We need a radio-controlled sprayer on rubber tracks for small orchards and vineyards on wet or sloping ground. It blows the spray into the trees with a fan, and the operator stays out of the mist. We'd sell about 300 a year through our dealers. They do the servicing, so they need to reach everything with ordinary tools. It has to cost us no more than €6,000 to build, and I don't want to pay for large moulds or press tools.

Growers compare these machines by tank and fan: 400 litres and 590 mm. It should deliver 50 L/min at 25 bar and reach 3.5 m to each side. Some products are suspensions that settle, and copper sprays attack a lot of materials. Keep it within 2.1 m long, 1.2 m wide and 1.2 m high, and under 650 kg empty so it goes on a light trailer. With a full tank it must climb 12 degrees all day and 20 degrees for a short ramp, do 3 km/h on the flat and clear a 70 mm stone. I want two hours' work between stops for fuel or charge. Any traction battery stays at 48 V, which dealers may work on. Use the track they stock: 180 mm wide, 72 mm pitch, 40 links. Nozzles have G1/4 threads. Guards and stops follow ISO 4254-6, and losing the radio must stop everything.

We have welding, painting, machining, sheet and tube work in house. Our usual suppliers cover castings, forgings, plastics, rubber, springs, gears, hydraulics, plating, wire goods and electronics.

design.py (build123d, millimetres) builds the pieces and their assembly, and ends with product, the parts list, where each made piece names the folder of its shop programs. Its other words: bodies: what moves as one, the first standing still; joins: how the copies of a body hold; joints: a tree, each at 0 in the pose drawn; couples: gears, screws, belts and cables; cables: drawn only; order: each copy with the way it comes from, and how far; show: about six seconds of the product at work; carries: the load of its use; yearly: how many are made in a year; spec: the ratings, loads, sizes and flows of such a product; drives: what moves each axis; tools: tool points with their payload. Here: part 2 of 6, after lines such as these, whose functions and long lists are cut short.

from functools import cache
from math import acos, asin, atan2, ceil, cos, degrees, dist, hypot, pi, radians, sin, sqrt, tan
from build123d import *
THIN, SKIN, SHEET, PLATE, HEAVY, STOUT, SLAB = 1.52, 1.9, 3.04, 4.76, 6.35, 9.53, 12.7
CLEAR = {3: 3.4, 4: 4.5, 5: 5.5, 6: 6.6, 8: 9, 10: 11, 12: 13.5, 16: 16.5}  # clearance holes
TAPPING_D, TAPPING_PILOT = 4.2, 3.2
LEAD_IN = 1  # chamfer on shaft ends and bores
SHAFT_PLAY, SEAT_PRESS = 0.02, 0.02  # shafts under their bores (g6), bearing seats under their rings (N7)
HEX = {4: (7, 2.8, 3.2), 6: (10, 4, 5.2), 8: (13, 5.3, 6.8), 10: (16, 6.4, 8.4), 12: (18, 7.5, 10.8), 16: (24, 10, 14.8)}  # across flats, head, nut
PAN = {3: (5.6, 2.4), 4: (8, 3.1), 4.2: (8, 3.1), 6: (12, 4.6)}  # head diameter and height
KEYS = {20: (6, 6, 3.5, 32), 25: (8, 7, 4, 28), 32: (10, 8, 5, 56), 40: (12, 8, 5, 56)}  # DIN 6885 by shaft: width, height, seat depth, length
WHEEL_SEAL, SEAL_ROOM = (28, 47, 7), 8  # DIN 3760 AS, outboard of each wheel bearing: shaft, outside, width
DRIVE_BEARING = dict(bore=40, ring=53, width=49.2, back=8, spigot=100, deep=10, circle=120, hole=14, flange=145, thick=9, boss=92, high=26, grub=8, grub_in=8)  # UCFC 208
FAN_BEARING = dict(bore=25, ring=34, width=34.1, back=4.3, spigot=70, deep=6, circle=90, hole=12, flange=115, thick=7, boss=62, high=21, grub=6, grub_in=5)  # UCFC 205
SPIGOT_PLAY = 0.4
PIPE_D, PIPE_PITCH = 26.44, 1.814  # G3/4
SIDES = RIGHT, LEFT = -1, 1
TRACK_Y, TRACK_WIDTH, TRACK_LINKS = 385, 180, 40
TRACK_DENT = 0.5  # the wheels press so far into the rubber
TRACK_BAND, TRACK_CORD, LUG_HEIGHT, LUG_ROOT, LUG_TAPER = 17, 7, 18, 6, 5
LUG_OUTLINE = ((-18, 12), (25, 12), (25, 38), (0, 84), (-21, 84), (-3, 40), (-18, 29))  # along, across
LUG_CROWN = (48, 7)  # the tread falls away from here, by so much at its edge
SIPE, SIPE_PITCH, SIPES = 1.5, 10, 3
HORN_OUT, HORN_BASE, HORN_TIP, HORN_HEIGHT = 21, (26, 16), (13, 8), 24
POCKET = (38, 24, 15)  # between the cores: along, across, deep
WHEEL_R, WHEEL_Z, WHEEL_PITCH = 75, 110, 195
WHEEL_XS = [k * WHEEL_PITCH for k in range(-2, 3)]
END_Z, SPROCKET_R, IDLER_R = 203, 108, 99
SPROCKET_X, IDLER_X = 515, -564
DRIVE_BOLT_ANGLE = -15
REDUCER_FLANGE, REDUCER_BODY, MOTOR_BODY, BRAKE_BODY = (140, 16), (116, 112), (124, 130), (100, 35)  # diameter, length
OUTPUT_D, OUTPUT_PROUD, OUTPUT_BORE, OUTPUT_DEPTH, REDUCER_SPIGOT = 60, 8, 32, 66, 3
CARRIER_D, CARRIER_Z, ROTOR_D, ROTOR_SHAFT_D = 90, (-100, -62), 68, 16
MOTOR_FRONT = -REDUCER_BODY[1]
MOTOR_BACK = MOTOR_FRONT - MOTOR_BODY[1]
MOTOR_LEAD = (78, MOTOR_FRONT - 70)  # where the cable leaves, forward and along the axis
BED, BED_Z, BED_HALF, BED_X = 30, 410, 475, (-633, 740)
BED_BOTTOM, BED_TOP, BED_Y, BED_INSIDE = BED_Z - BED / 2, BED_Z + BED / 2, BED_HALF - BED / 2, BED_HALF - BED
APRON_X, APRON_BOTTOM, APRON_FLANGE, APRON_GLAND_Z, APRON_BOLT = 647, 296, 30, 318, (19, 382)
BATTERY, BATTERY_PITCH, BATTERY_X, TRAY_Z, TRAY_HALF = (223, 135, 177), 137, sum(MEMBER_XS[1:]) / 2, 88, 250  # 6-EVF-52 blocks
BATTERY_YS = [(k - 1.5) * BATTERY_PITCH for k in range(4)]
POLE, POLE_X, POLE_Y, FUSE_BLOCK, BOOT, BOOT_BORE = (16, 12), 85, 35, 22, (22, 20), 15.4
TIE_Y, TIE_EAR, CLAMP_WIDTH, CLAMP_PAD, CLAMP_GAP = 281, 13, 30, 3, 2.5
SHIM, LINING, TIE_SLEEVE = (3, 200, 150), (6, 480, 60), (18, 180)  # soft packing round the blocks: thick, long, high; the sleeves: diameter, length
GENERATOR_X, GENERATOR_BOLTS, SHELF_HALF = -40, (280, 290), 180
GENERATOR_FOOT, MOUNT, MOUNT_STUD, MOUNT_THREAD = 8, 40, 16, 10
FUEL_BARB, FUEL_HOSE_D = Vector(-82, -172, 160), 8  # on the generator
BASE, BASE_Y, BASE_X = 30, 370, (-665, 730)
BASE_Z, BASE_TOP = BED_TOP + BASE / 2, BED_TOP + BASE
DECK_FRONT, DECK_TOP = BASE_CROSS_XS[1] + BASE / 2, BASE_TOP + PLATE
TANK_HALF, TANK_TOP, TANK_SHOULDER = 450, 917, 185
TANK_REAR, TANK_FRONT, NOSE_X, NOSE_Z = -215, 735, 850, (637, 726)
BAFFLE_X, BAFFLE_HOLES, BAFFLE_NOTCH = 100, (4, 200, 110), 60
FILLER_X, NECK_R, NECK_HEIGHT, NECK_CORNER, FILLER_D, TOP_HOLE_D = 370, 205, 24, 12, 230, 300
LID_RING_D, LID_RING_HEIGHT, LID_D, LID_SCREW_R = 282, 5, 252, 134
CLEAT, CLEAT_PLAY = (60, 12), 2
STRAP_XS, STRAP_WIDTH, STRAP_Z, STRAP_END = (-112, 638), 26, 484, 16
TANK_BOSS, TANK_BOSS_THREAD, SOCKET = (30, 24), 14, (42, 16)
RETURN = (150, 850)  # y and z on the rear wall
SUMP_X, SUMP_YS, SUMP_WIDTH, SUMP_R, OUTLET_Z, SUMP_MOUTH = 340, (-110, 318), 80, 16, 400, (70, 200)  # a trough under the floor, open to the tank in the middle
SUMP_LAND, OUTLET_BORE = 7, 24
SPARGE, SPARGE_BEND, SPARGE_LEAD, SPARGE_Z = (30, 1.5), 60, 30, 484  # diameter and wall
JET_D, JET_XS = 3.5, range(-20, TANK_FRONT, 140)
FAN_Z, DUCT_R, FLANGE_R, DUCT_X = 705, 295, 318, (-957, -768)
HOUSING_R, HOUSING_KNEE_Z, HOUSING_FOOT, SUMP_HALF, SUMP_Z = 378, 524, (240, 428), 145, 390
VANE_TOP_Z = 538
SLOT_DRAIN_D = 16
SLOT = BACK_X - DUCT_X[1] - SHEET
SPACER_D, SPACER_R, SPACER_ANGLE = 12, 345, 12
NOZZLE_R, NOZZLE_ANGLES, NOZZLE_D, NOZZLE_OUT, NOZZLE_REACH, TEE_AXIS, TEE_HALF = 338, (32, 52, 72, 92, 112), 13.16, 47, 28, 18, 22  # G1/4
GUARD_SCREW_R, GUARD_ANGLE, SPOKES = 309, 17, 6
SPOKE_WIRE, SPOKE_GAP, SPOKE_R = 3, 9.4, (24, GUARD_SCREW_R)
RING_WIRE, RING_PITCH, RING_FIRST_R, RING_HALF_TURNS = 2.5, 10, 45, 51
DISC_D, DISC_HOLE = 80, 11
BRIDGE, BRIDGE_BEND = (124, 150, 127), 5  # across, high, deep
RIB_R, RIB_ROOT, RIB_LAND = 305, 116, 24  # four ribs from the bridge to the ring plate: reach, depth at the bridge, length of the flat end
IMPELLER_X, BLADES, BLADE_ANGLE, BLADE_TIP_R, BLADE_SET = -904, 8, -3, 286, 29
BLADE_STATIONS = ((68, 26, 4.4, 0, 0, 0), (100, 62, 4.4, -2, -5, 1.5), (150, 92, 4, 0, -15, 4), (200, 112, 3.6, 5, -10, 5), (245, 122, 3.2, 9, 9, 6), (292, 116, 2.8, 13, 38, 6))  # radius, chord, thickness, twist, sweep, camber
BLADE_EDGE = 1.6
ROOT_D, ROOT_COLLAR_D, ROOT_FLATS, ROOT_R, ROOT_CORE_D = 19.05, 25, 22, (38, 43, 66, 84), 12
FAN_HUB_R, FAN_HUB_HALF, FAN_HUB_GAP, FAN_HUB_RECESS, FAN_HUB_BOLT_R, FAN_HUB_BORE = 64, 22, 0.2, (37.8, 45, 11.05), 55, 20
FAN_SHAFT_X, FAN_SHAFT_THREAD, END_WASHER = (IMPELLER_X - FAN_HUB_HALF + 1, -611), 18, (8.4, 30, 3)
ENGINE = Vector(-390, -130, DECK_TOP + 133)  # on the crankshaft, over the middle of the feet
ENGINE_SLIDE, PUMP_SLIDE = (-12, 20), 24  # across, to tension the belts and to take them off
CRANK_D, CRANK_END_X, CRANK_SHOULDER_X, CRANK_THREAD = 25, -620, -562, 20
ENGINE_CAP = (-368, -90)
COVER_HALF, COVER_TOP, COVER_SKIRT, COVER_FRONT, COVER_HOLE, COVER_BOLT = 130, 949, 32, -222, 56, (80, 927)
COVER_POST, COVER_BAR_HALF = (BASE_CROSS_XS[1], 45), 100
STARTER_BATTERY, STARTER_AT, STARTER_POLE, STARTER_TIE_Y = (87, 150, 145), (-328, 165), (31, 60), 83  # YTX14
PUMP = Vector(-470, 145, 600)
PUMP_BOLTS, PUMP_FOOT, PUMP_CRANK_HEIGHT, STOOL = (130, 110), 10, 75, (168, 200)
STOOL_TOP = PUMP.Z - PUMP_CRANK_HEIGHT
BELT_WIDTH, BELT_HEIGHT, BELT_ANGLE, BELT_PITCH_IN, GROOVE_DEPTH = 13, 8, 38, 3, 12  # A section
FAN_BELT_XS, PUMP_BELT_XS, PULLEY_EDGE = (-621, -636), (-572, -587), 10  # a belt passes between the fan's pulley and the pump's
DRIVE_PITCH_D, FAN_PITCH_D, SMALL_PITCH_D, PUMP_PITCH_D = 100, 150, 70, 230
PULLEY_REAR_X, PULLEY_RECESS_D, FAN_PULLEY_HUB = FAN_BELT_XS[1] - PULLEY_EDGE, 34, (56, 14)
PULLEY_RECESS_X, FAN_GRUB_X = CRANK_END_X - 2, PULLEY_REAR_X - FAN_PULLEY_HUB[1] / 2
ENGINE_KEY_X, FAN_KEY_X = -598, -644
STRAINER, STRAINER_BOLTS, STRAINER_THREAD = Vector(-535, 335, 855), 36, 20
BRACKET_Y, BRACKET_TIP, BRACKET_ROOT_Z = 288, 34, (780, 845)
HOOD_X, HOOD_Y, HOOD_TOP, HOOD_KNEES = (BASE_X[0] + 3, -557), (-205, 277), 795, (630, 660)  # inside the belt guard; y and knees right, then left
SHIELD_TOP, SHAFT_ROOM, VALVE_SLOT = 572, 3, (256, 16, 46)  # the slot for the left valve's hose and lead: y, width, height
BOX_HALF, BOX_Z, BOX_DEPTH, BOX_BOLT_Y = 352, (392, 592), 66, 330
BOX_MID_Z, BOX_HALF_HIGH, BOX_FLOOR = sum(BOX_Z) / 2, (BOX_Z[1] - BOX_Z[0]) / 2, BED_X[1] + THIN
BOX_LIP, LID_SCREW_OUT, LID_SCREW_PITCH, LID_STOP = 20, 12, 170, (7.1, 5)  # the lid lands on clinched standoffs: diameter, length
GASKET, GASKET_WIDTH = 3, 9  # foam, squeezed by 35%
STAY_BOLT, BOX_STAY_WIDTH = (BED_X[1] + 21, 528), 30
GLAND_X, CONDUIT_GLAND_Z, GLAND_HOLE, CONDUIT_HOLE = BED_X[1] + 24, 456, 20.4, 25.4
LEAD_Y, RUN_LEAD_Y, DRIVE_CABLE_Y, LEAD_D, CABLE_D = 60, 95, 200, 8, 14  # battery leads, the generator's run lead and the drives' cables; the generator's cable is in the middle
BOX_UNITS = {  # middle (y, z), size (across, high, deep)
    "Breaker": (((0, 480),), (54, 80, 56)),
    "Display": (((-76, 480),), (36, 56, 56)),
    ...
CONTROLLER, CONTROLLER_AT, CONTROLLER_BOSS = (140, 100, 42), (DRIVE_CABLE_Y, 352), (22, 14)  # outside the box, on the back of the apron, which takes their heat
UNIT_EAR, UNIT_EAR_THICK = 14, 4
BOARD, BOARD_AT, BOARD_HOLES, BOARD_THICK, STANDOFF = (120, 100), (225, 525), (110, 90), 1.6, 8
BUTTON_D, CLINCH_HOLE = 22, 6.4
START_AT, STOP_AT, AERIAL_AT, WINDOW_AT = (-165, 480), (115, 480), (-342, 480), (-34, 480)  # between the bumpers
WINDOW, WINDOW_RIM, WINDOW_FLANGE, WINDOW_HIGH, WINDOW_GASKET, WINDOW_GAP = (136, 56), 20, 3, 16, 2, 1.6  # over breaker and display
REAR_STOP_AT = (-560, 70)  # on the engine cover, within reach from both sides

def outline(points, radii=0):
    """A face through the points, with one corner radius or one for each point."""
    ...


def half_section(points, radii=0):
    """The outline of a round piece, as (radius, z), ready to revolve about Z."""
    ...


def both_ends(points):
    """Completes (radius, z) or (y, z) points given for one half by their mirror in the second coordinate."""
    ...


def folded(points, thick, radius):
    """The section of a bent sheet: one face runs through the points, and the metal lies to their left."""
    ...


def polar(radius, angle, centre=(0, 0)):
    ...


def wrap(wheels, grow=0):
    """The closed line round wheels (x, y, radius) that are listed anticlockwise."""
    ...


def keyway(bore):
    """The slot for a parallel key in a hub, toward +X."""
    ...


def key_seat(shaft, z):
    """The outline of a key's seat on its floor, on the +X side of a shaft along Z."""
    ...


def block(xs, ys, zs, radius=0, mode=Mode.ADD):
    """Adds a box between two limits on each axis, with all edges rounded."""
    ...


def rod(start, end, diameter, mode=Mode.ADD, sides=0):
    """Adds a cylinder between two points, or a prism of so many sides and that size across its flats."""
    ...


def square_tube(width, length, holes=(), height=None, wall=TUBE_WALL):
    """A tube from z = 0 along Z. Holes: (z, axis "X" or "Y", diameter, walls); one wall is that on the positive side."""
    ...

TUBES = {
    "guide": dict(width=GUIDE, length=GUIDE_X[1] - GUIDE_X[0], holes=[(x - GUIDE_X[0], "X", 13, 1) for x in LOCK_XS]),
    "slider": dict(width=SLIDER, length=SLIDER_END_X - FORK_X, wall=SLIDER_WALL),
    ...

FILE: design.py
def make_belt_shield():
    """Stands on the deck under the hood's front; y and height as on the machine"""
    y, width, height = VALVE_SLOT
    with BuildPart() as shield:
        with BuildSketch():
            add(outline([(HOOD_Y[0], DECK_TOP), (HOOD_Y[1], DECK_TOP), (HOOD_Y[1], SHIELD_TOP), (HOOD_Y[0], SHIELD_TOP)], [0, 0, 3, 3]))
            with Locations((y, DECK_TOP)):
                SlotOverall(2 * height, width, rotation=90, mode=Mode.SUBTRACT)
        extrude(amount=SKIN)
    return shield.part


def make_pump_stool():
    half, high = STOOL[0] / 2, STOOL_TOP - DECK_TOP
    with BuildPart() as stool:  # the pump slides across to tension its belts
        extrude(Plane.XZ * folded([(half, 0), (half, high), (-half, high), (-half, 0)], PLATE, PLATE), STOOL[1] / 2, both=True)
        with BuildSketch(Plane.XY.offset(high)):
            with GridLocations(PUMP_BOLTS[1], PUMP_BOLTS[0], 2, 2):
                SlotCenterToCenter(PUMP_SLIDE, CLEAR[10], rotation=90)
        extrude(amount=-PLATE, mode=Mode.SUBTRACT)
    return stool.part


def make_strainer_bracket():
    """Stands out from the back plate; x and height as on the machine."""
    tip, top, (low, high) = STRAINER.X + STRAINER_BOLTS / 2 + 12, STRAINER.Z + BRACKET_TIP / 2, BRACKET_ROOT_Z
    with BuildPart() as bracket:
        with BuildSketch():
            add(outline([(BASE_X[0], low), (tip, top - BRACKET_TIP), (tip, top), (2 * STRAINER.X - tip, top), (BASE_X[0], high)], [0, 5, 5, 5, 0]))
            with Locations((STRAINER.X, STRAINER.Z)):
                with GridLocations(STRAINER_BOLTS, 0, 2, 1):
                    Circle(CLEAR[8] / 2, mode=Mode.SUBTRACT)
        extrude(amount=HEAVY)
    return bracket.part


def make_cover_post():
    """Carries the engine cover's free end, and through the cover steadies the top of the fan housing"""
    return square_tube(**TUBES["cover_post"])


def make_cover_bar():
    with BuildPart() as bar:
        with BuildSketch():
            RectangleRounded(BASE, 2 * COVER_BAR_HALF, 5)
            with GridLocations(0, 2 * COVER_BOLT[0], 1, 2):
                Circle(8 / 2, mode=Mode.SUBTRACT)  # M8
        extrude(amount=SLAB)
    return bar.part


def make_engine_cover():
    """Origin on its top face at the back plate."""
    length, relief = COVER_FRONT - BASE_X[0], 3 * SHEET
    with BuildPart() as cover:
        extrude(Plane.YZ.offset(relief) * folded([(COVER_HALF, -COVER_SKIRT), (COVER_HALF, 0), (-COVER_HALF, 0), (-COVER_HALF, -COVER_SKIRT)], SHEET, SHEET), length - relief, dir=(1, 0, 0))
        extrude(Plane.XZ * outline([(length, -4 * SHEET), (length - COVER_SKIRT / 2, -COVER_SKIRT), (length, -COVER_SKIRT)]), COVER_HALF, both=True, mode=Mode.SUBTRACT)
        extrude(Plane.XZ * folded([(2 * relief, 0), (0, 0), (0, -COVER_SKIRT - relief)], SHEET, SHEET), COVER_HALF - relief, both=True)
        with BuildSketch():
            with Locations((ENGINE_CAP[0] - BASE_X[0], ENGINE_CAP[1] + sum(ENGINE_SLIDE) / 2)):
                SlotCenterToCenter(sum(ENGINE_SLIDE), COVER_HOLE, rotation=90)
            with Locations(*((COVER_POST[0] - BASE_X[0], side * COVER_BOLT[0]) for side in SIDES)):
                Circle(CLEAR[8] / 2)
            with Locations((REAR_STOP_AT[0] - BASE_X[0], REAR_STOP_AT[1])):
                Circle(BUTTON_D / 2 + 0.2)
        extrude(amount=-SHEET, mode=Mode.SUBTRACT)
        with Locations(Plane.YZ):
            with Locations(*((side * COVER_BOLT[0], COVER_BOLT[1] - COVER_TOP) for side in SIDES)):
                Hole(CLEAR[8] / 2, 2 * SHEET)
    return cover.part


# ================================================================ tank; x, y and height as on the machine

def tank_front_line():
    return [(TANK_FRONT, BASE_TOP), (TANK_FRONT, NOSE_Z[0]), (NOSE_X, NOSE_Z[1]), (NOSE_X, TANK_TOP)]


def tank_inside(bottom=BASE_TOP):
    """The room inside the shell, across the machine."""
    half, top = TANK_HALF - SKIN, TANK_TOP - SKIN
    return outline([(half, bottom), (half, top), (-half, top), (-half, bottom)], [0, TANK_SHOULDER - SKIN, TANK_SHOULDER - SKIN, 0])


def make_tank_shell():
    section = folded([(TANK_HALF, BASE_TOP), (TANK_HALF, TANK_TOP), (-TANK_HALF, TANK_TOP), (-TANK_HALF, BASE_TOP)], SKIN, TANK_SHOULDER - SKIN)
    with BuildPart() as shell:
        extrude(Plane.YZ.offset(TANK_REAR) * section, NOSE_X - TANK_REAR, dir=(1, 0, 0))
        extrude(Plane.XZ * outline([*tank_front_line()[:3], (NOSE_X, BASE_TOP)]), TANK_HALF, both=True, mode=Mode.SUBTRACT)
        with Locations((FILLER_X, 0, TANK_TOP)):
            Hole(TOP_HOLE_D / 2, 2 * SKIN)
        with Locations(Plane.XZ):
            with Locations(*((x, STRAP_Z) for x in STRAP_XS)):
                Hole(TANK_BOSS[0] / 2 + 0.1)
    return shell.part


def make_tank_front():
    with BuildPart() as front:
        extrude(Plane.XZ * folded(tank_front_line(), SKIN, SHEET), TANK_HALF, both=True)
        extrude(Plane.YZ * tank_inside(), NOSE_X, dir=(1, 0, 0), mode=Mode.INTERSECT)
    return front.part


def make_tank_rear():
    with BuildPart() as rear:
        with BuildSketch():
            add(tank_inside())
            with Locations(RETURN):
                Circle(SOCKET[0] / 2 + 0.1, mode=Mode.SUBTRACT)
        extrude(amount=SKIN)
    return rear.part


def make_tank_baffle():
    count, pitch, diameter = BAFFLE_HOLES
    with BuildPart() as baffle:
        with BuildSketch():
            add(tank_inside(BASE_TOP + SKIN))
            with Locations((0, (BASE_TOP + TANK_TOP) / 2)):
                with GridLocations(pitch, 0, count, 1):
                    Circle(diameter / 2, mode=Mode.SUBTRACT)
            with Locations((0, TANK_TOP), (0, BASE_TOP), (TANK_HALF, BASE_TOP), (-TANK_HALF, BASE_TOP)):
                Circle(BAFFLE_NOTCH, mode=Mode.SUBTRACT)
            with Locations((RETURN[0], SPARGE_Z)):
                Circle(SPARGE[0] / 2 + 0.5, mode=Mode.SUBTRACT)
        extrude(amount=SKIN)
    return baffle.part


def make_tank_floor():
    with BuildPart() as floor:
        with BuildSketch():
            with Locations((TANK_REAR + SKIN, 0)):
                Rectangle(TANK_FRONT - TANK_REAR - 2 * SKIN, 2 * (TANK_HALF - SKIN), align=(Align.MIN, Align.CENTER))
            with Locations((SUMP_X, 0)):
                RectangleRounded(*SUMP_MOUTH, 10, mode=Mode.SUBTRACT)
        extrude(amount=SKIN)
    return floor.part


def sump_line(grow=0):
    """The V of the sump's inside, or of a line so far outside it: X forward and Y up from the outlet's axis."""
    high, radius = BASE_TOP - OUTLET_Z, SUMP_R + grow
    lean = atan2(SUMP_WIDTH / 2, high) - asin(SUMP_R / hypot(SUMP_WIDTH / 2, high))
    half = high * tan(lean) + radius / cos(lean)
    return [(-half, high), (0, -radius / sin(lean)), (half, high)]


def make_sump():
    """Rolled to a V, whose inner edges are welded under the floor"""
    with BuildPart() as sump:
        extrude(folded(sump_line()[::-1], SKIN, SUMP_R), SUMP_YS[1] - SUMP_YS[0], dir=(0, 0, 1))
    return sump.part


def sump_plate(bore):
    with BuildPart() as plate:
        with BuildSketch():
            add(outline(sump_line(SUMP_LAND), [0, SUMP_R + SUMP_LAND, 0]))
            if bore:
                Circle(bore / 2, mode=Mode.SUBTRACT)
        extrude(amount=SKIN)
    return plate.part


def make_sump_end():
    return sump_plate(0)


def make_sump_face():
    return sump_plate(OUTLET_BORE)


def sparge_points():
    """From the return's socket down to the floor, and along it to the front wall, which closes the tube; x and height."""
    start = TANK_REAR + SOCKET[1]
    down = start + SPARGE_LEAD + SPARGE_BEND
    return [(start, RETURN[1]), (down, RETURN[1]), (down, SPARGE_Z), (TANK_FRONT - SKIN, SPARGE_Z)]


def make_sparge_tube():
    """Its jets sweep the floor to both sides with what the regulator returns"""
    (diameter, wall), (x, z) = SPARGE, sparge_points()[0]
    with BuildPart() as tube:
        with BuildLine(Plane.XZ) as path:
            FilletPolyline(*sparge_points(), radius=SPARGE_BEND)
        with BuildSketch(Plane((x, 0, z), z_dir=(1, 0, 0))):
            Circle(diameter / 2)
            Circle(diameter / 2 - wall, mode=Mode.SUBTRACT)
        sweep(path=path.line)
        for jet in JET_XS:
            rod((jet, -diameter, SPARGE_Z), (jet, diameter, SPARGE_Z), JET_D, Mode.SUBTRACT)
        rod((x + SPARGE_LEAD / 2, 0, z), (x + SPARGE_LEAD / 2, -diameter, z), JET_D, Mode.SUBTRACT)  # breaks the siphon
    return tube.part


def make_tank_neck():
    with BuildPart() as neck:
        revolve(Plane.XZ * folded([(NECK_R, 0), (NECK_R, NECK_HEIGHT), (FILLER_D / 2, NECK_HEIGHT)], SKIN, NECK_CORNER), Axis.Z)
        with PolarLocations(LID_SCREW_R, 6):
            Hole(TAPPING_PILOT / 2)
    return neck.part


def make_tank_boss():
    """A blind M8 nut, so that the strap's bolt doesn't open the tank"""
    radius, length = TANK_BOSS[0] / 2, TANK_BOSS[1]
    with BuildPart() as boss:
        revolve(half_section([(0, -length), (radius, -length), (radius, -0.5), (radius - 0.5, 0), (4, 0), (4, -TANK_BOSS_THREAD), (3.4, -TANK_BOSS_THREAD),
                              (3.4, -TANK_BOSS_THREAD - 5), (0, -TANK_BOSS_THREAD - 7)]), Axis.Z)
    return boss.part


def make_tank_cleat():
    with BuildPart() as cleat:  # four drop into the base's corners, so that the full tank can't slide
        with BuildSketch():
            Rectangle(*CLEAT)
        extrude(amount=CLEAT[0] / 2, both=True)
    return cleat.part


def make_tank_socket():
    with BuildPart() as socket:  # tapped G3/4
        with BuildSketch():
            Circle(SOCKET[0] / 2)
            Circle(PIPE_D / 2, mode=Mode.SUBTRACT)
        extrude(amount=-SOCKET[1])
        chamfer(socket.faces().sort_by(Axis.Z)[-1].outer_wire().edges(), 0.5)
    return socket.part


def make_tank_strap():
    """Joggled from the tank's wall out to the bed's side; y and height as on the machine."""
    step = BED_TOP + SHEET + 6
    line = [(BED_HALF, BED_Z - STRAP_END + 2), (BED_HALF, step), (TANK_HALF, step + BED), (TANK_HALF, STRAP_Z + STRAP_END)]
    with BuildPart() as strap:
        extrude(Plane.YZ * folded(line[::-1], SHEET, SHEET), STRAP_WIDTH / 2, both=True)
        with Locations(Plane.XZ):
            with Locations((0, BED_Z), (0, STRAP_Z)):
                Hole(CLEAR[8] / 2, 2 * BED_HALF)
    return strap.part


# ================================================================ fan; plates are drawn about the fan's axis, X to the left and Y up

def housing_outline():
    knee, foot, sump = HOUSING_KNEE_Z - FAN_Z, HOUSING_FOOT[1] - FAN_Z, SUMP_Z - FAN_Z
    half = [(HOUSING_R, 0), (HOUSING_R, knee), (HOUSING_FOOT[0], foot), (SUMP_HALF, foot), (SUMP_HALF, sump)]
    with BuildSketch(mode=Mode.PRIVATE) as sketch:
        with BuildLine():
            Polyline(*half, *((-x, y) for x, y in reversed(half)))
            ThreePointArc((-HOUSING_R, 0), (0, HOUSING_R), (HOUSING_R, 0))
        make_face()
        fillet([corner for corner in sketch.vertices() if abs(corner.Y - knee) < 1], 15)
    return sketch.sketch


def nozzle_points():
    return [polar(NOZZLE_R, 90 - side * angle) for side in SIDES for angle in NOZZLE_ANGLES]


def guard_screw_points(share=0):
    """On the duct flange's hole circle, turned on by a share of the pitch."""
    return [polar(GUARD_SCREW_R, 90 + GUARD_ANGLE + 360 * (k + share) / SPOKES) for k in range(SPOKES)]


def make_ring_plate():
    with BuildPart() as plate:
        with BuildSketch():
            add(housing_outline())
            Circle(DUCT_R - SKIN, mode=Mode.SUBTRACT)
            with Locations(*guard_screw_points(0.5)):  # under the duct flange: they hold the plate while its edges are broken, and are plug-welded shut
                Circle(CLEAR[6] / 2, mode=Mode.SUBTRACT)
        extrude(amount=SHEET)
    return plate.part


def make_back_plate():
    with BuildPart() as plate:
        with BuildSketch():
            add(housing_outline())
            Circle((FAN_BEARING["spigot"] + SPIGOT_PLAY) / 2, mode=Mode.SUBTRACT)
            with PolarLocations(FAN_BEARING["circle"] / 2, 4, 45):
                Circle(CLEAR[10] / 2, mode=Mode.SUBTRACT)
            with Locations(*nozzle_points()):
                Circle(CLEAR[12] / 2, mode=Mode.SUBTRACT)
            with Locations(*((side * COVER_BOLT[0], COVER_BOLT[1] - FAN_Z) for side in SIDES)):
                Circle(CLEAR[8] / 2, mode=Mode.SUBTRACT)
        extrude(amount=SHEET)
    return plate.part


def make_slot_floor():
    """Closes the air slot below, and turns the air out to both sides."""
    foot, sump = HOUSING_FOOT[1] + SHEET - FAN_Z, SUMP_Z + SKIN - FAN_Z
    half = [(SUMP_HALF - SKIN, sump), (SUMP_HALF - SKIN, foot), (HOUSING_FOOT[0] - SHEET, foot), (HOUSING_R - SKIN, VANE_TOP_Z - FAN_Z)]
    with BuildPart() as floor:
        extrude(folded([*((-x, y) for x, y in reversed(half)), *half], SKIN, SHEET), SLOT, dir=(0, 0, 1))
        rod((0, SUMP_Z - FAN_Z, SLOT / 2), (0, foot, SLOT / 2), SLOT_DRAIN_D, Mode.SUBTRACT)  # lets rain and drips out of the trough
    return floor.part


def make_slot_spacer():
    with BuildPart() as spacer:
        with BuildSketch():
            Circle(SPACER_D / 2)
        extrude(amount=SLOT)
    return spacer.part


def make_duct():
    with BuildPart() as duct:
        with BuildSketch():
            Circle(DUCT_R)
            Circle(DUCT_R - SKIN, mode=Mode.SUBTRACT)
        extrude(amount=DUCT_X[1] - DUCT_X[0])
    return duct.part


def make_duct_flange():
    with BuildPart() as flange:
        with BuildSketch():
            Circle(FLANGE_R)
            Circle(DUCT_R + 0.1, mode=Mode.SUBTRACT)
            with PolarLocations(GUARD_SCREW_R, SPOKES, 90 + GUARD_ANGLE):
                Circle(CLEAR[6] / 2, mode=Mode.SUBTRACT)
        extrude(amount=SHEET)
    return flange.part


def make_bearing_bridge():
    """Stands on the back plate at z = 0, and carries the bearing next to the impeller"""
    across, high, deep = BRIDGE
    with BuildPart() as bridge:
        extrude(Plane.YZ * folded([(high / 2, 0), (high / 2, deep), (-high / 2, deep), (-high / 2, 0)], PLATE, BRIDGE_BEND), across / 2, both=True)
        with Locations((0, 0, deep)):
            Hole((FAN_BEARING["spigot"] + SPIGOT_PLAY) / 2)
            with PolarLocations(FAN_BEARING["circle"] / 2, 4, 45):
                Hole(CLEAR[10] / 2)
    return bridge.part


def make_fan_rib():
    """Ties a corner of the bridge to back plate and ring plate; X is the radius, Y the depth behind the back plate"""
    root = hypot(BRIDGE[0] / 2, BRIDGE[1] / 2)
    with BuildPart() as rib:
        extrude(outline([(root, 0), (RIB_R, 0), (RIB_R, SLOT), (RIB_R - RIB_LAND, SLOT), (root, RIB_ROOT)]), SHEET / 2, both=True)
    return rib.part


def make_guard_spoke():
    """A hairpin along X, whose eye takes the screw."""
    (inner, outer), half = SPOKE_R, SPOKE_GAP / 2
    with BuildPart() as spoke:
        with BuildLine() as path:
            Line((inner, -half), (outer, -half))
            ThreePointArc((outer, -half), (outer + half, 0), (outer, half))
            Line((outer, half), (inner, half))
        with BuildSketch(Plane((inner, -half, 0), z_dir=(1, 0, 0))):
            Circle(SPOKE_WIRE / 2)
        sweep(path=path.line)
    return spoke.part


def ring_radii():
    """The guard's rings are one wire, wound in half turns that grow by half the pitch."""
    return [RING_FIRST_R + k * RING_PITCH / 2 for k in range(RING_HALF_TURNS)]


def make_guard_rings():
    with BuildPart() as rings:
        with BuildLine() as path:
            for k, radius in enumerate(ring_radii()):
                CenterArc((-(-1) ** k * RING_PITCH / 4, 0), radius, 180 * (k + 1), 180)
        with BuildSketch(Plane((-RING_FIRST_R - RING_PITCH / 4, 0, 0), z_dir=(0, -1, 0))):
            Circle(RING_WIRE / 2)
        sweep(path=path.line)
    return rings.part


def make_guard_disc():
    with BuildPart() as disc:
        with BuildSketch():
            Circle(DISC_D / 2)
            Circle(DISC_HOLE / 2, mode=Mode.SUBTRACT)
        extrude(amount=THIN)
    return disc.part


def blade_line(station, lift=0, reach=1):
    """Points along a blade's section from trailing to leading edge: lift 0 is the camber line, 1 and -1 its faces. It is hollow toward +Z, where the air goes."""
    radius, chord, thick, twist, sweep_by, camber = station
    points = []
    for u in (-reach, -reach / 2, 0, reach / 2, reach):
        bow = 1 - u * u
        along, up = sweep_by + u * chord / 2, camber * (0.5 - bow) + lift * (BLADE_EDGE + (thick - BLADE_EDGE) * bow) / 2
        points.append(Vector(along * cos(radians(twist)), radius, up + along * sin(radians(twist))))
    return points


def blade_root():
    """The round shank that the hub clamps, with its collar; it thins into the blade."""
    collar, neck, cone, tip = ROOT_R
    return outline([(0, collar), (ROOT_COLLAR_D / 2 - 0.3, collar), (ROOT_COLLAR_D / 2, collar + 0.3), (ROOT_COLLAR_D / 2, neck - 0.3), (ROOT_COLLAR_D / 2 - 0.3, neck),
                    (ROOT_D / 2, neck + 0.1), (ROOT_D / 2, cone), (1, tip), (0, tip)])


def blade_core():
    """The hollow in the shank, which keeps its wall even."""
    return outline([(0, ROOT_R[0] - 1), (ROOT_CORE_D / 2 + 0.5, ROOT_R[0] - 1), (ROOT_CORE_D / 2, ROOT_R[2]), (1, ROOT_R[3] - 8), (0, ROOT_R[3] - 8)])


def blade_air_foil():
    sections = []
    for station in BLADE_STATIONS:
        upper, lower = blade_line(station, 1), blade_line(station, -1)
        sections.append(Wire([Edge.make_spline(upper), Edge.make_line(upper[-1], lower[-1]), Edge.make_spline(lower[::-1]), Edge.make_line(lower[0], upper[0])]))
    return Solid.make_loft(sections)


def make_blade():
    """Its span runs along Y from the fan's axis, and its leading edge lies toward +X."""
    shaft = Vector(-sin(radians(BLADE_SET)), 0, cos(radians(BLADE_SET)))
    with BuildPart() as blade:
        add(blade_air_foil())
        rod(-shaft * BLADE_TIP_R, shaft * BLADE_TIP_R, 2 * BLADE_TIP_R, Mode.INTERSECT)
        revolve(blade_root(), Axis.Y)
        for way in (shaft, -shaft):  # two flats on the collar set the pitch
            rod(way * ROOT_FLATS / 2, way * ROOT_COLLAR_D, 2 * FAN_HUB_R, Mode.SUBTRACT)
        revolve(blade_core(), Axis.Y, mode=Mode.SUBTRACT)
    return blade.part


def fan_hub_bolt_points():
    return [polar(FAN_HUB_BOLT_R, 360 * (k + 0.5) / BLADES) for k in range(BLADES)]


def make_fan_hub():
    """One half; the blades' shanks lie in the plane z = 0."""
    inner, outer, depth = FAN_HUB_RECESS
    bore = FAN_HUB_BORE / 2
    with BuildPart() as hub:
        revolve(half_section([(bore, FAN_HUB_GAP), (FAN_HUB_R, FAN_HUB_GAP), (FAN_HUB_R, FAN_HUB_HALF - 3), (FAN_HUB_R - 3, FAN_HUB_HALF),
                              (bore + LEAD_IN, FAN_HUB_HALF), (bore, FAN_HUB_HALF - LEAD_IN)]), Axis.Z)
        with BuildSketch():  # room for the collars
            Circle(outer)
            Circle(inner, mode=Mode.SUBTRACT)
        extrude(amount=depth, mode=Mode.SUBTRACT)
        with PolarLocations(outer, BLADES):
            Sphere(ROOT_D / 2 - 0.005, mode=Mode.SUBTRACT)
            Cylinder(ROOT_D / 2, FAN_HUB_R, rotation=(0, 90, 0), align=(Align.CENTER, Align.CENTER, Align.MIN), mode=Mode.SUBTRACT)
        with Locations(*fan_hub_bolt_points()):
            Hole(CLEAR[6] / 2)
        extrude(keyway(FAN_HUB_BORE), FAN_HUB_HALF, both=True, mode=Mode.SUBTRACT)
    return hub.part


def make_fan_shaft():
    """z is the machine's x"""
    (rear, front), shoulder = FAN_SHAFT_X, IMPELLER_X + FAN_HUB_HALF
    small, large = (FAN_HUB_BORE - SHAFT_PLAY) / 2, (FAN_BEARING["bore"] - SHAFT_PLAY) / 2
    with BuildPart() as shaft:
        revolve(half_section([(0, rear + FAN_SHAFT_THREAD + 7), (3.4, rear + FAN_SHAFT_THREAD + 5), (3.4, rear + FAN_SHAFT_THREAD), (4, rear + FAN_SHAFT_THREAD), (4, rear),
                              (small - LEAD_IN, rear), (small, rear + LEAD_IN), (small, shoulder), (large - 0.5, shoulder), (large, shoulder + 0.5),
                              (large, front - LEAD_IN), (large - LEAD_IN, front), (0, front)]), Axis.Z)
        for diameter, z in ((FAN_HUB_BORE, IMPELLER_X), (FAN_BEARING["bore"], FAN_KEY_X)):
            extrude(key_seat(diameter, z), 10, mode=Mode.SUBTRACT)
    return shaft.part


def v_groove(pitch_d, z):
    """An A-section groove's outline, in rising z."""
    top = pitch_d / 2 + BELT_PITCH_IN
    floor_half = BELT_WIDTH / 2 - GROOVE_DEPTH * tan(radians(BELT_ANGLE / 2))
    return [(top, z - BELT_WIDTH / 2), (top - GROOVE_DEPTH, z - floor_half), (top - GROOVE_DEPTH, z + floor_half), (top, z + BELT_WIDTH / 2)]


def v_grooves(pitch_d, zs):
    return [point for z in sorted(zs) for point in v_groove(pitch_d, z)]


def make_engine_pulley():
    """z is the machine's x. A bolt in the recess draws it against the crankshaft's shoulder"""
    large, small, step = DRIVE_PITCH_D / 2 + BELT_PITCH_IN, SMALL_PITCH_D / 2 + BELT_PITCH_IN, FAN_BELT_XS[0] + PULLEY_EDGE
    bore, recess, rear, front = CRANK_D / 2, PULLEY_RECESS_D / 2, PULLEY_REAR_X, CRANK_SHOULDER_X
    with BuildPart() as pulley:
        revolve(half_section([(large, rear), *v_grooves(DRIVE_PITCH_D, FAN_BELT_XS), (large, step), (small, step), *v_grooves(SMALL_PITCH_D, PUMP_BELT_XS), (small, front),
                              (bore + LEAD_IN, front), (bore, front - LEAD_IN), (bore, PULLEY_RECESS_X), (recess, PULLEY_RECESS_X), (recess, rear + LEAD_IN), (recess + LEAD_IN, rear)]), Axis.Z)
        extrude(Plane.XY.offset(rear) * keyway(CRANK_D), front - rear, dir=(0, 0, 1), mode=Mode.SUBTRACT)
    return pulley.part


def make_fan_pulley():
    large, hub, bore = FAN_PITCH_D / 2 + BELT_PITCH_IN, FAN_PULLEY_HUB[0] / 2, FAN_BEARING["bore"] / 2
    rear, front = PULLEY_REAR_X - FAN_PULLEY_HUB[1], FAN_BELT_XS[0] + PULLEY_EDGE
    with BuildPart() as pulley:
        revolve(half_section([(hub, rear), (hub, PULLEY_REAR_X), (large, PULLEY_REAR_X), *v_grooves(FAN_PITCH_D, FAN_BELT_XS), (large, front),
                              (bore + LEAD_IN, front), (bore, front - LEAD_IN), (bore, rear + LEAD_IN), (bore + LEAD_IN, rear)]), Axis.Z)
        extrude(Plane.XY.offset(rear) * keyway(FAN_BEARING["bore"]), front - rear, dir=(0, 0, 1), mode=Mode.SUBTRACT)
        rod((0, 0, FAN_GRUB_X), (hub + 1, 0, FAN_GRUB_X), 8, Mode.SUBTRACT)
    return pulley.part


# ================================================================ control box; drawn from the front, X to the left, Y up and Z forward

def on_box(y, z):
    return y, z - BOX_MID_Z


def unit_screw_points():
    return [on_box(y + k * (size[0] + UNIT_EAR) / 2, z) for places, size in BOX_UNITS.values() for y, z in places for k in (-1, 1)]


def board_screw_points():
    return [on_box(BOARD_AT[0] + i * BOARD_HOLES[0] / 2, BOARD_AT[1] + k * BOARD_HOLES[1] / 2) for i in (-1, 1) for k in (-1, 1)]

def lid_screw_points():
    return [*((k * LID_SCREW_PITCH, side * (BOX_HALF_HIGH + LID_SCREW_OUT)) for side in SIDES for k in range(-2, 3)), *((side * (BOX_HALF + LID_SCREW_OUT), 0) for side in SIDES)]


def window_stud_points():
    """From the window's middle."""
    return [(i * (WINDOW[0] + WINDOW_RIM + 4) / 2, k * (WINDOW[1] + WINDOW_RIM + 4) / 2) for i in (-1, 0, 1) for k in (-1, 1)]


def make_control_box():
    """Back, top and bottom in one; the ends and the frame are welded on all round."""
    deep = BOX_DEPTH - SHEET
    with BuildPart() as box:
        extrude(Plane.YZ * folded([(-BOX_HALF_HIGH, deep), (-BOX_HALF_HIGH, 0), (BOX_HALF_HIGH, 0), (BOX_HALF_HIGH, deep)], THIN, THIN), BOX_HALF, both=True)
        for points, diameter in ((unit_screw_points(), 4), (board_screw_points(), 4.2), ([on_box(side * BOX_BOLT_Y, BED_Z) for side in SIDES], CLEAR[8])):
            with Locations(*points):
                Hole(diameter / 2, 2 * THIN)
        for y in (-DRIVE_CABLE_Y, -LEAD_Y, 0, LEAD_Y, RUN_LEAD_Y, DRIVE_CABLE_Y):
            rod((y, -BOX_HALF_HIGH, GLAND_X - BED_X[1]), (y, 0, GLAND_X - BED_X[1]), GLAND_HOLE, Mode.SUBTRACT)
    return box.part


def make_box_end():
    """X is up and Y forward; the large hole takes the conduit on the left and a vent on the right."""
    half, deep = BOX_HALF_HIGH - THIN, BOX_DEPTH - SHEET
    with BuildPart() as end:
        with BuildSketch():
            add(outline([(-half, THIN), (half, THIN), (half, deep), (-half, deep)], [THIN, THIN, 0, 0]))
            for (x, z), diameter in (((GLAND_X, CONDUIT_GLAND_Z), CONDUIT_HOLE), (STAY_BOLT, CLEAR[8])):
                with Locations((z - BOX_MID_Z, x - BED_X[1])):
                    Circle(diameter / 2, mode=Mode.SUBTRACT)
        extrude(amount=THIN / 2, both=True)
    return end.part


def box_rim(grow, radius):
    """The box's opening, grown on all sides."""
    return RectangleRounded(2 * (BOX_HALF - THIN + grow), 2 * (BOX_HALF_HIGH - THIN + grow), radius, mode=Mode.PRIVATE)


def make_box_frame():
    with BuildPart() as frame:
        with BuildSketch():
            add(box_rim(THIN + BOX_LIP, 10))
            add(box_rim(-1, 3), mode=Mode.SUBTRACT)
            with Locations(*lid_screw_points()):
                Circle(LID_STOP[0] / 2, mode=Mode.SUBTRACT)
        extrude(amount=SHEET)
    return frame.part


def make_control_lid():
    with BuildPart() as lid:
        with BuildSketch():
            add(box_rim(THIN + BOX_LIP, 10))
            with Locations(on_box(*WINDOW_AT)):
                RectangleRounded(*WINDOW, 3, mode=Mode.SUBTRACT)
                with Locations(*window_stud_points()):
                    Circle(4 / 2, mode=Mode.SUBTRACT)
            for spot, diameter in ((START_AT, BUTTON_D + 0.4), (STOP_AT, BUTTON_D + 0.4), (AERIAL_AT, CLINCH_HOLE)):
                with Locations(on_box(*spot)):
                    Circle(diameter / 2, mode=Mode.SUBTRACT)
            with Locations(*lid_screw_points()):
                Circle(CLEAR[4] / 2, mode=Mode.SUBTRACT)
        extrude(amount=SKIN)
    return lid.part


def make_lid_gasket():
    """Runs inside the lid's screws."""
    with BuildPart() as gasket:
        with BuildSketch():
            add(box_rim(GASKET_WIDTH, 3 + GASKET_WIDTH))
            add(box_rim(0, 3), mode=Mode.SUBTRACT)
        extrude(amount=GASKET)
    return gasket.part


def make_control_board():
    with BuildPart() as board:
        with BuildSketch():
            Rectangle(*BOARD)
            with GridLocations(*BOARD_HOLES, 2, 2):
                Circle(3.2 / 2, mode=Mode.SUBTRACT)
        extrude(amount=BOARD_THICK)
    return board.part


# ================================================================ standard parts

def hexagon(flats, height):
    """A hexagon on z = 0 with its corners turned off at both ends."""
    corner = flats / sqrt(3)
    drop = (corner - flats / 2) * 0.8
    with BuildPart(mode=Mode.PRIVATE) as prism:
        with BuildSketch():
            RegularPolygon(flats / 2, 6, major_radius=False)
        extrude(amount=height)
        revolve(half_section([(0, 0), (flats / 2 - 0.01, 0), (corner + 0.1, drop), (corner + 0.1, height - drop), (flats / 2 - 0.01, height), (0, height)]), Axis.Z, mode=Mode.INTERSECT)
    return prism.part


def shank(d, length):
    return half_section([(0, 0), (d / 2, 0), (d / 2, 0.5 - length), (d / 2 - 0.5, -length), (0, -length)])


def make_hex_bolt(d, length):
    with BuildPart() as bolt:
        add(hexagon(*HEX[d][:2]))
        revolve(shank(d, length), Axis.Z)
    return bolt.part


def make_nut(d, height=None, flats=None):
    with BuildPart() as nut:
        add(hexagon(flats or HEX[d][0], height or HEX[d][2]))
        Hole(d / 2)
    return nut.part


def make_lock_nut(d):
    flats, _, height = HEX[d]
    top = height + max(0.3 * d, 1.8)
    with BuildPart() as nut:
        add(hexagon(flats, height))
        revolve(half_section([(0, height), (0.47 * flats, height), (0.47 * flats, height + 0.2 * d), (0.4 * flats, top), (0, top)]), Axis.Z)
        Hole(d / 2)
    return nut.part


def make_washer(bore, outside, thick):
    with BuildPart() as washer:
        with BuildSketch():
            Circle(outside / 2)
            Circle(bore / 2, mode=Mode.SUBTRACT)
        extrude(amount=thick)
    return washer.part


def make_cap_screw(d, length):
    head = {6: 10, 12: 18}[d]
    with BuildPart() as screw:
        rod((0, 0, 0), (0, 0, d), head)
        rod((0, 0, 0.45 * d), (0, 0, d), d * 5 / 6, Mode.SUBTRACT, sides=6)
        revolve(shank(d, length), Axis.Z)
    return screw.part


def make_pan_screw(d, length):
    head, height = PAN[d]
    with BuildPart() as screw:
        revolve(half_section([(0, 0), (head / 2, 0), (head / 2, 0.45 * height), (0.3 * head, height), (0, height)]), Axis.Z)
        with BuildSketch(Plane.XY.offset(height)):
            Rectangle(head / 2, head / 9)
            Rectangle(head / 9, head / 2)
        extrude(amount=-height / 2, mode=Mode.SUBTRACT)
        revolve(shank(d, length), Axis.Z)
    return screw.part


def make_set_screw(d, length):
    with BuildPart() as screw:
        revolve(shank(d, length), Axis.Z)
        rod((0, 0, 0), (0, 0, -d / 2), d / 2, Mode.SUBTRACT, sides=6)
    return screw.part


def make_key(shaft):
    width, height, _, length = KEYS[shaft]
    with BuildPart() as key:
        with BuildSketch():
            SlotOverall(length, width)
        extrude(amount=height)
    return key.part


def make_inner_ring(bearing):
    return make_washer(bearing[0], bearing[1], bearing[3])


def make_outer_ring(bearing):
    return make_washer(bearing[1] + 0.1, bearing[2], bearing[3])


def make_wheel_seal():
    """Its spring groove lies toward the bearing"""
    (shaft, outside, width), wall = WHEEL_SEAL, 2.5
    lip, rim = shaft / 2, outside / 2
    with BuildPart() as seal:
        revolve(half_section([(lip, 0), (lip + wall, 0), (lip + wall, width - wall), (rim - wall, width - wall), (rim - wall, 0), (rim, 0), (rim, width), (lip, width)]), Axis.Z)
    return seal.part


def make_clinch_nut():
    with BuildPart() as nut:
        revolve(half_section([(2.5, -0.9), (3.2, -0.9), (3.2, 0), (4.35, 0), (4.35, 2), (2.5, 2)]), Axis.Z)
    return nut.part


def make_standoff():
    """Closed at the end that lies in the box's wall."""
    with BuildPart() as standoff:
        revolve(half_section([(0, 0), (2.11, 0), (2.11, STANDOFF), (1.5, STANDOFF), (1.5, 1), (0, 1)]), Axis.Z)
    return standoff.part


def make_stud():
    with BuildPart() as stud:
        revolve(half_section([(0, 0), (2, 0), (2, 11.5), (1.5, 12), (0, 12)]), Axis.Z)
    return stud.part


def make_hose_clip(bore):
    with BuildPart() as clip:
        rod((0, 0, -4.5), (0, 0, 4.5), bore + 1.4)
        rod((bore / 2 + 4, -7, 0), (bore / 2 + 4, 7, 0), 8)
        rod((bore / 2 + 4, 7, 0), (bore / 2 + 4, 12, 0), 7, sides=6)
        Hole(bore / 2)
    return clip.part


def make_spring_clip(bore):
    with BuildPart() as clip:
        rod((0, 0, -3), (0, 0, 3), bore + 1.6)
        for side in SIDES:
            block((1, bore), sorted((side * 2.4, side * 3.2)), (-2, 2))
        Hole(bore / 2)
    return clip.part


def make_flange_housing(unit):
    """A round flange bearing's housing, with its spigot below z = 0 and a grease nipple."""
    spigot, flange, boss, ring = unit["spigot"] / 2, unit["flange"] / 2, unit["boss"] / 2, unit["ring"] / 2 + 0.1
    thick, high = unit["thick"], unit["high"]
    with BuildPart() as housing:
        revolve(half_section([(ring, -unit["deep"]), (spigot, -unit["deep"]), (spigot, 0), (flange, 0), (flange, thick), (boss + 1, thick), (boss - 2, high),
                              (boss - 8, high), (boss - 8, high - 5), (ring, high - 5)], [0, 0, 0, 0, 3, 0, 2, 0, 0, 0]), Axis.Z)
        with PolarLocations(unit["circle"] / 2, 4, 45):
            Hole(unit["hole"] / 2)
        rod((0, boss - 4, high - 7), (0, boss + 10, high - 2), 7)
    return housing.part


def grub_z(unit):
    return unit["width"] - unit["back"] - unit["grub_in"]


def make_flange_insert(unit):
    with BuildPart() as ring:
        rod((0, 0, -unit["back"]), (0, 0, unit["width"] - unit["back"]), unit["ring"])
        Hole(unit["bore"] / 2)
        rod((0, 0, grub_z(unit)), (unit["ring"] / 2, 0, grub_z(unit)), unit["grub"], Mode.SUBTRACT)
    return ring.part


def v_belt(wheels):
    """An A-section belt round two pulleys (x, y, pitch radius)."""
    path = wrap(wheels, BELT_PITCH_IN)
    run = path.edges().filter_by(GeomType.LINE)[0]
    start, way = run.position_at(0), run.tangent_at(0)
    narrow = BELT_WIDTH / 2 - BELT_HEIGHT * tan(radians(BELT_ANGLE / 2))
    section = outline(both_ends([(0, BELT_WIDTH / 2), (BELT_HEIGHT, narrow)]))
    with BuildPart() as belt:
        sweep(Plane(start, x_dir=Vector(0, 0, 1).cross(way), z_dir=way) * section, path)
    return belt.part


def make_fan_belt():
    return v_belt([(ENGINE.Y, ENGINE.Z, DRIVE_PITCH_D / 2), (0, FAN_Z, FAN_PITCH_D / 2)])


def make_pump_belt():
    return v_belt([(ENGINE.Y, ENGINE.Z, SMALL_PITCH_D / 2), (PUMP.Y, PUMP.Z, PUMP_PITCH_D / 2)])


# ================================================================ track and its drive

TRACK_WHEELS = [(SPROCKET_X, END_Z, SPROCKET_R), (IDLER_X, END_Z, IDLER_R), (WHEEL_XS[0], WHEEL_Z, WHEEL_R), (WHEEL_XS[-1], WHEEL_Z, WHEEL_R)]


def track_lug(side):
    """One tread block, with Z outward from the track's inner face and Y across."""
    high, edge, corners = TRACK_BAND + LUG_HEIGHT, TRACK_WIDTH / 2, [Vector(point) for point in LUG_OUTLINE]
    ways = [(b - a).normalized() for a, b in zip(corners, [*corners[1:], corners[0]])]
    mitres = [(before + after) / (1 + before.dot(after)) for before, after in zip([ways[-1], *ways], ways)]
    top, foot = ([(corner.X + grow * mitre.Y, side * (corner.Y - grow * mitre.X)) for corner, mitre in zip(corners, mitres)] for grow in (0, LUG_TAPER))
    with BuildPart(mode=Mode.PRIVATE) as lug:
        loft([Plane.XY.offset(TRACK_BAND - LUG_ROOT) * outline(foot), Plane.XY.offset(high) * outline(top)], ruled=True)
        with Locations((0, side * (LUG_OUTLINE[0][1] + SIPE_PITCH * (SIPES + 1) / 2), high)):
            with GridLocations(0, SIPE_PITCH, 1, SIPES):
                Box(TRACK_WIDTH, SIPE, 2 * SIPE, mode=Mode.SUBTRACT)
        extrude(Plane.YZ * outline([(side * LUG_CROWN[0], high), (side * edge, high - LUG_CROWN[1]), (side * edge, high)]), TRACK_WIDTH, both=True, mode=Mode.SUBTRACT)
    return lug.part


def guide_horns():
    with BuildPart(mode=Mode.PRIVATE) as horn:
        for z, size in ((LUG_ROOT / 2, HORN_BASE), (-HORN_HEIGHT, HORN_TIP)):
            with BuildSketch(Plane.XY.offset(z)):
                Rectangle(*size)
        loft(ruled=True)
    return [Pos(0, side * HORN_OUT) * horn.part for side in SIDES]


def make_track():
    """Drawn in its side view, with its width along Z. The sprocket's teeth enter pockets between the steel cores."""
    cords = wrap(TRACK_WHEELS, TRACK_CORD)
    pitch = cords.length / TRACK_LINKS
    first = cords.param_at_point((SPROCKET_X + SPROCKET_R + TRACK_CORD, END_Z)) * cords.length

    def link(number):
        share = (first + number * pitch) / cords.length % 1
        way = cords.tangent_at(share)
        outward = way.cross(Vector(0, 0, 1))
        return Plane(cords.position_at(share) - outward * TRACK_CORD, x_dir=way, z_dir=outward).location

    lugs, horns = {side: track_lug(side) for side in SIDES}, guide_horns()
    pocket = Solid.make_box(POCKET[0], POCKET[1], POCKET[2] + LUG_ROOT, Plane((-POCKET[0] / 2, -POCKET[1] / 2, -LUG_ROOT)))
    ground = Solid.make_box(4 * SPROCKET_X, LUG_HEIGHT, 2 * TRACK_WIDTH, Plane((-2 * SPROCKET_X, -LUG_HEIGHT, -TRACK_WIDTH)))  # flattens the blocks under the end wheels
    with BuildPart() as track:
        extrude(Face(wrap(TRACK_WHEELS, TRACK_BAND), [wrap(TRACK_WHEELS, -TRACK_DENT)]), TRACK_WIDTH / 2, both=True)
        add([link(k + 0.25 * side) * lugs[side] for k in range(TRACK_LINKS) for side in SIDES], clean=False)
        add([link(k) * pocket for k in range(TRACK_LINKS)], mode=Mode.SUBTRACT, clean=False)
        add([link(k + 0.5) * horn for k in range(TRACK_LINKS) for horn in horns], clean=False)
        add(ground, mode=Mode.SUBTRACT, clean=False)
    return track.part


def make_reducer_case():
    """The gear motor's parts are drawn with Z outward from the inner side plate and X forward"""
    (flange, thick), (body, length) = REDUCER_FLANGE, REDUCER_BODY
    spigot, output, room, rotor = DRIVE_BEARING["spigot"] / 2, OUTPUT_D / 2 + 0.05, CARRIER_D / 2 + 1, ROTOR_SHAFT_D / 2 + 0.05
    with BuildPart() as case:
        revolve(half_section([(output, REDUCER_SPIGOT), (spigot, REDUCER_SPIGOT), (spigot, 0), (flange / 2, 0), (flange / 2, -thick), (spigot, -thick), (spigot, -3 * thick), (body / 2, -3.5 * thick),
                              (body / 2, -length), (rotor, -length), (rotor, CARRIER_Z[0] - 0.1), (room, CARRIER_Z[0] - 0.1), (room, CARRIER_Z[1] + 0.1), (output, CARRIER_Z[1] + 0.1)]), Axis.Z)
        with PolarLocations(DRIVE_BEARING["circle"] / 2, 4, DRIVE_BOLT_ANGLE):
            Hole(12 / 2, thick)
        with PolarLocations(DRIVE_BEARING["circle"] / 2, 4, -DRIVE_BOLT_ANGLE):  # a second set for the other side
            Hole(12 / 2, thick)
    return case.part


def make_reducer_output():
    with BuildPart() as output:
        rod((0, 0, CARRIER_Z[1]), (0, 0, OUTPUT_PROUD), OUTPUT_D)
        rod((0, 0, CARRIER_Z[0]), (0, 0, CARRIER_Z[1]), CARRIER_D)
        rod((0, 0, CARRIER_Z[0]), (0, 0, CARRIER_Z[1] - 8), ROTOR_SHAFT_D + 1, Mode.SUBTRACT)
        rod((0, 0, OUTPUT_PROUD), (0, 0, OUTPUT_PROUD - OUTPUT_DEPTH), OUTPUT_BORE, Mode.SUBTRACT)
        extrude(Plane.XY.offset(OUTPUT_PROUD) * keyway(OUTPUT_BORE), OUTPUT_DEPTH, dir=(0, 0, -1), mode=Mode.SUBTRACT)
    return output.part


def make_motor_stator():
    diameter = MOTOR_BODY[0]
    with BuildPart() as stator:
        rod((0, 0, MOTOR_FRONT), (0, 0, MOTOR_BACK), diameter)
        with BuildSketch(Plane.XY.offset(MOTOR_FRONT - 12)):  # cooling grooves
            with PolarLocations(diameter / 2, 16, 30, 320):
                Rectangle(10, 8)
        extrude(amount=24 - MOTOR_BODY[1], mode=Mode.SUBTRACT)
        block((diameter / 2 - 8, MOTOR_LEAD[0]), (-20, 20), (MOTOR_LEAD[1] - 25, MOTOR_LEAD[1] + 25), 3)  # terminal box
        rod((0, 0, MOTOR_FRONT - 14.9), (0, 0, MOTOR_BACK + 14.9), ROTOR_D + 1, Mode.SUBTRACT)
        Hole(ROTOR_SHAFT_D / 2 + 0.05, -2 * MOTOR_BACK)
    return stator.part


def make_motor_rotor():
    with BuildPart() as rotor:  # with the sun gear at one end and the brake disc at the other
        rod((0, 0, CARRIER_Z[1] - 10), (0, 0, MOTOR_BACK - 14), ROTOR_SHAFT_D)
        rod((0, 0, MOTOR_FRONT - 15), (0, 0, MOTOR_BACK + 15), ROTOR_D)
        rod((0, 0, MOTOR_BACK - 6), (0, 0, MOTOR_BACK - 14), BRAKE_BODY[0] - 22)
    return rotor.part


def make_motor_brake():
    with BuildPart() as brake:
        rod((0, 0, MOTOR_BACK), (0, 0, MOTOR_BACK - BRAKE_BODY[1]), BRAKE_BODY[0])
        fillet(brake.edges().sort_by(Axis.Z)[0], 5)
        rod((0, 0, MOTOR_BACK), (0, 0, MOTOR_BACK - 14.3), BRAKE_BODY[0] - 20, Mode.SUBTRACT)
    return brake.part


# ================================================================ batteries, generator and controls

def battery(size, pole_x, pole_y):
    """Its poles are tapped M6."""
    long, wide, high = size
    with BuildPart() as case:
        block((-long / 2, long / 2), (-wide / 2, wide / 2), (0, high), 5)
        for y in (-pole_y, pole_y):
            rod((pole_x, y, high - 1), (pole_x, y, high + POLE[1]), POLE[0])
            rod((pole_x, y, high), (pole_x, y, high + POLE[1]), 6, Mode.SUBTRACT)
    return case.part


def make_battery():
    return battery(BATTERY, POLE_X, POLE_Y)


def make_starter_battery():
    return battery(STARTER_BATTERY, *STARTER_POLE)


def make_battery_fuse():
    with BuildPart() as fuse:  # screws into the plus pole
        block((-FUSE_BLOCK / 2, FUSE_BLOCK / 2), (-FUSE_BLOCK / 2, FUSE_BLOCK / 2), (0, FUSE_BLOCK), 2)
        rod((0, 0, -9), (0, 0, 0), 6)
        rod((0, 0, FUSE_BLOCK), (0, 0, FUSE_BLOCK + 12), 13, sides=6)
    return fuse.part


def make_pole_boot():
    with BuildPart() as boot:  # stretched over the pole; the lead leaves through its top
        rod((0, 0, 0), (0, 0, BOOT[1]), BOOT[0])
        fillet(boot.edges().sort_by(Axis.Z)[-1], 4)
        rod((0, 0, 0), (0, 0, POLE[1] + 5), BOOT_BORE, Mode.SUBTRACT)
        Hole(LEAD_D / 2)
    return boot.part


def make_battery_pad():
    with BuildPart() as pad:  # evens out the blocks' heights under the clamp
        with BuildSketch():
            Rectangle(CLAMP_WIDTH, len(BATTERY_YS) * BATTERY[1])
        extrude(amount=CLAMP_PAD)
    return pad.part


def foam_sheet(thick, long, high):
    with BuildPart() as sheet:  # takes up the blocks' tolerance, and keeps them from shifting
        with BuildSketch():
            Rectangle(long, high)
        extrude(amount=thick)
    return sheet.part


def make_battery_shim():
    return foam_sheet(*SHIM)


def make_battery_lining():
    return foam_sheet(*LINING)


def make_tie_sleeve():
    with BuildPart() as hose:  # insulates a tie bolt, and bears on the end block
        with BuildSketch():
            Circle(TIE_SLEEVE[0] / 2)
            Circle(8 / 2, mode=Mode.SUBTRACT)
        extrude(amount=TIE_SLEEVE[1])
    return hose.part


def make_rubber_mount():
    with BuildPart() as mount:
        rod((0, 0, 0), (0, 0, MOUNT), MOUNT)
        revolve(shank(8, MOUNT_STUD), Axis.Z)
        rod((0, 0, MOUNT - MOUNT_THREAD), (0, 0, MOUNT), 8, Mode.SUBTRACT)
    return mount.part


def make_generator():
    """A small petrol engine with a flywheel alternator and rectifier, which lies between the tracks."""
    with BuildPart() as generator:
        with BuildSketch():
            RectangleRounded(GENERATOR_BOLTS[0] + 30, GENERATOR_BOLTS[1] + 30, 12)
            with GridLocations(*GENERATOR_BOLTS, 2, 2):
                Circle(CLEAR[8] / 2, mode=Mode.SUBTRACT)
        extrude(amount=GENERATOR_FOOT)
        block((-60, 120), (-70, 90), (4, 175), 30)  # crankcase
        rod((35, -70, 106), (35, -135, 106), 196)  # fan cowl
        rod((35, -135, 106), (35, -165, 106), 150)  # pull starter
        rod((35, 90, 106), (35, 155, 106), 180)  # alternator
        for k in range(9):  # cylinder fins
            block((-145 + 10 * k, -141 + 10 * k), (-50, 60), (45, 155))
        block((-160, -55), (-35, 45), (60, 140), 8)
        block((-150, -66), (-150, -33), (95, 200), 14)  # air cleaner and carburettor
        rod(FUEL_BARB + (0, 30, 0), FUEL_BARB, FUEL_HOSE_D)
        block((120, 160), (-40, 60), (90, 160), 4)  # rectifier and run relay
    return generator.part


def make_generator_muffler():
    rear, half, low, high = -260, 105, 10, 157
    with BuildPart() as muffler:
        block((rear, -160), (-half - 15, half - 15), (low, high), 20)
        with BuildSketch(Plane.YZ.offset(rear)):  # pressed ribs round a boss
            with Locations((-15, (low + high) / 2)):
                with GridLocations(118, 22, 2, 5):
                    SlotOverall(46, 9)
                Circle(30)
                Circle(24, mode=Mode.SUBTRACT)
        extrude(amount=3, mode=Mode.SUBTRACT)
        elbow = Vector(rear + 40, half + 5, low + 30)  # the tail pipe blows out to the rear, away from petrol and batteries
        rod(elbow - (0, 30, 0), elbow, 24)
        with Locations(elbow):
            Sphere(13)
        rod(elbow, elbow - (110, 0, 0), 24)
        rod(elbow - (20, 0, 0), elbow - (110, 0, 0), 21, Mode.SUBTRACT)
    return muffler.part


def eared_unit(size, fins=0):
    """An electrical unit with two screw ears, standing on z = 0."""
    wide, high, deep = size
    with BuildPart(mode=Mode.PRIVATE) as unit:
        with BuildSketch():
            RectangleRounded(wide + 2 * UNIT_EAR, min(high, 24), 3)
            with GridLocations(wide + UNIT_EAR, 0, 2, 1):
                Circle(CLEAR[4] / 2, mode=Mode.SUBTRACT)
        extrude(amount=UNIT_EAR_THICK)
        with BuildSketch():
            RectangleRounded(wide, high, 3)
        extrude(amount=deep)
        if fins:
            with Locations((0, 0, deep)):
                with GridLocations(0, high / (fins + 1), 1, fins):
                    Box(wide, 4, 12, mode=Mode.SUBTRACT)
    return unit.part


def make_motor_controller():
    """Its supply cable leaves its base by a gland, through the apron"""
    with BuildPart() as controller:
        add(eared_unit(CONTROLLER, 9))
        gland = Vector(0, APRON_GLAND_Z - CONTROLLER_AT[1], 0)
        rod(gland, gland - (0, 0, CONTROLLER_BOSS[1]), CONTROLLER_BOSS[0])
    return controller.part


def make_contactor():
    return eared_unit(BOX_UNITS["Contactor"][1])


def make_converter():
    return eared_unit(BOX_UNITS["Converter"][1], 6)


def make_receiver():
    return eared_unit(BOX_UNITS["Receiver"][1])


def make_supply_fuse():
    return eared_unit(BOX_UNITS["Supply fuse"][1])


def make_drive_terminal():
    return eared_unit(BOX_UNITS["Drive terminal"][1])


def make_display():
    size = BOX_UNITS["Display"][1]
    with BuildPart() as display:
        add(eared_unit(size))
        block((-14, 14), (-8, 16), (size[2] - 0.5, size[2]), mode=Mode.SUBTRACT)
    return display.part


def make_breaker():
    size = BOX_UNITS["Breaker"][1]
    with BuildPart() as breaker:
        add(eared_unit(size))
        block((-22, 22), (2, 10), (size[2] - 2, size[2] + 9), 2)
    return breaker.part


def window_flange(thick, stud_hole):
    with BuildPart(mode=Mode.PRIVATE) as flange:
        with BuildSketch():
            RectangleRounded(WINDOW[0] + 2 * WINDOW_RIM, WINDOW[1] + 2 * WINDOW_RIM, 6)
            RectangleRounded(*WINDOW, 3, mode=Mode.SUBTRACT)
            with Locations(*window_stud_points()):
                Circle(stud_hole / 2, mode=Mode.SUBTRACT)
        extrude(amount=thick)
    return flange.part


def make_window_gasket():
    return window_flange(WINDOW_GASKET, 4.1)


def make_window():
    wide, high = WINDOW[0] / 2 + 4, WINDOW[1] / 2 + 4
    with BuildPart() as window:
        add(window_flange(WINDOW_FLANGE, CLEAR[4]))
        block((-wide, wide), (-high, high), (1, WINDOW_HIGH))
        fillet(window.faces().sort_by(Axis.Z)[-1].edges(), 3)
        block((4 - wide, wide - 4), (4 - high, high - 4), (0, WINDOW_HIGH - 3), mode=Mode.SUBTRACT)
        rod((20 - wide, high, WINDOW_HIGH - 4), (wide - 20, high, WINDOW_HIGH - 4), 5)  # hinge
        for side in SIDES:  # catches
            block(sorted((side * 25, side * 45)), (-high - 5, -high + 1), (7, WINDOW_HIGH - 4))
    return window.part
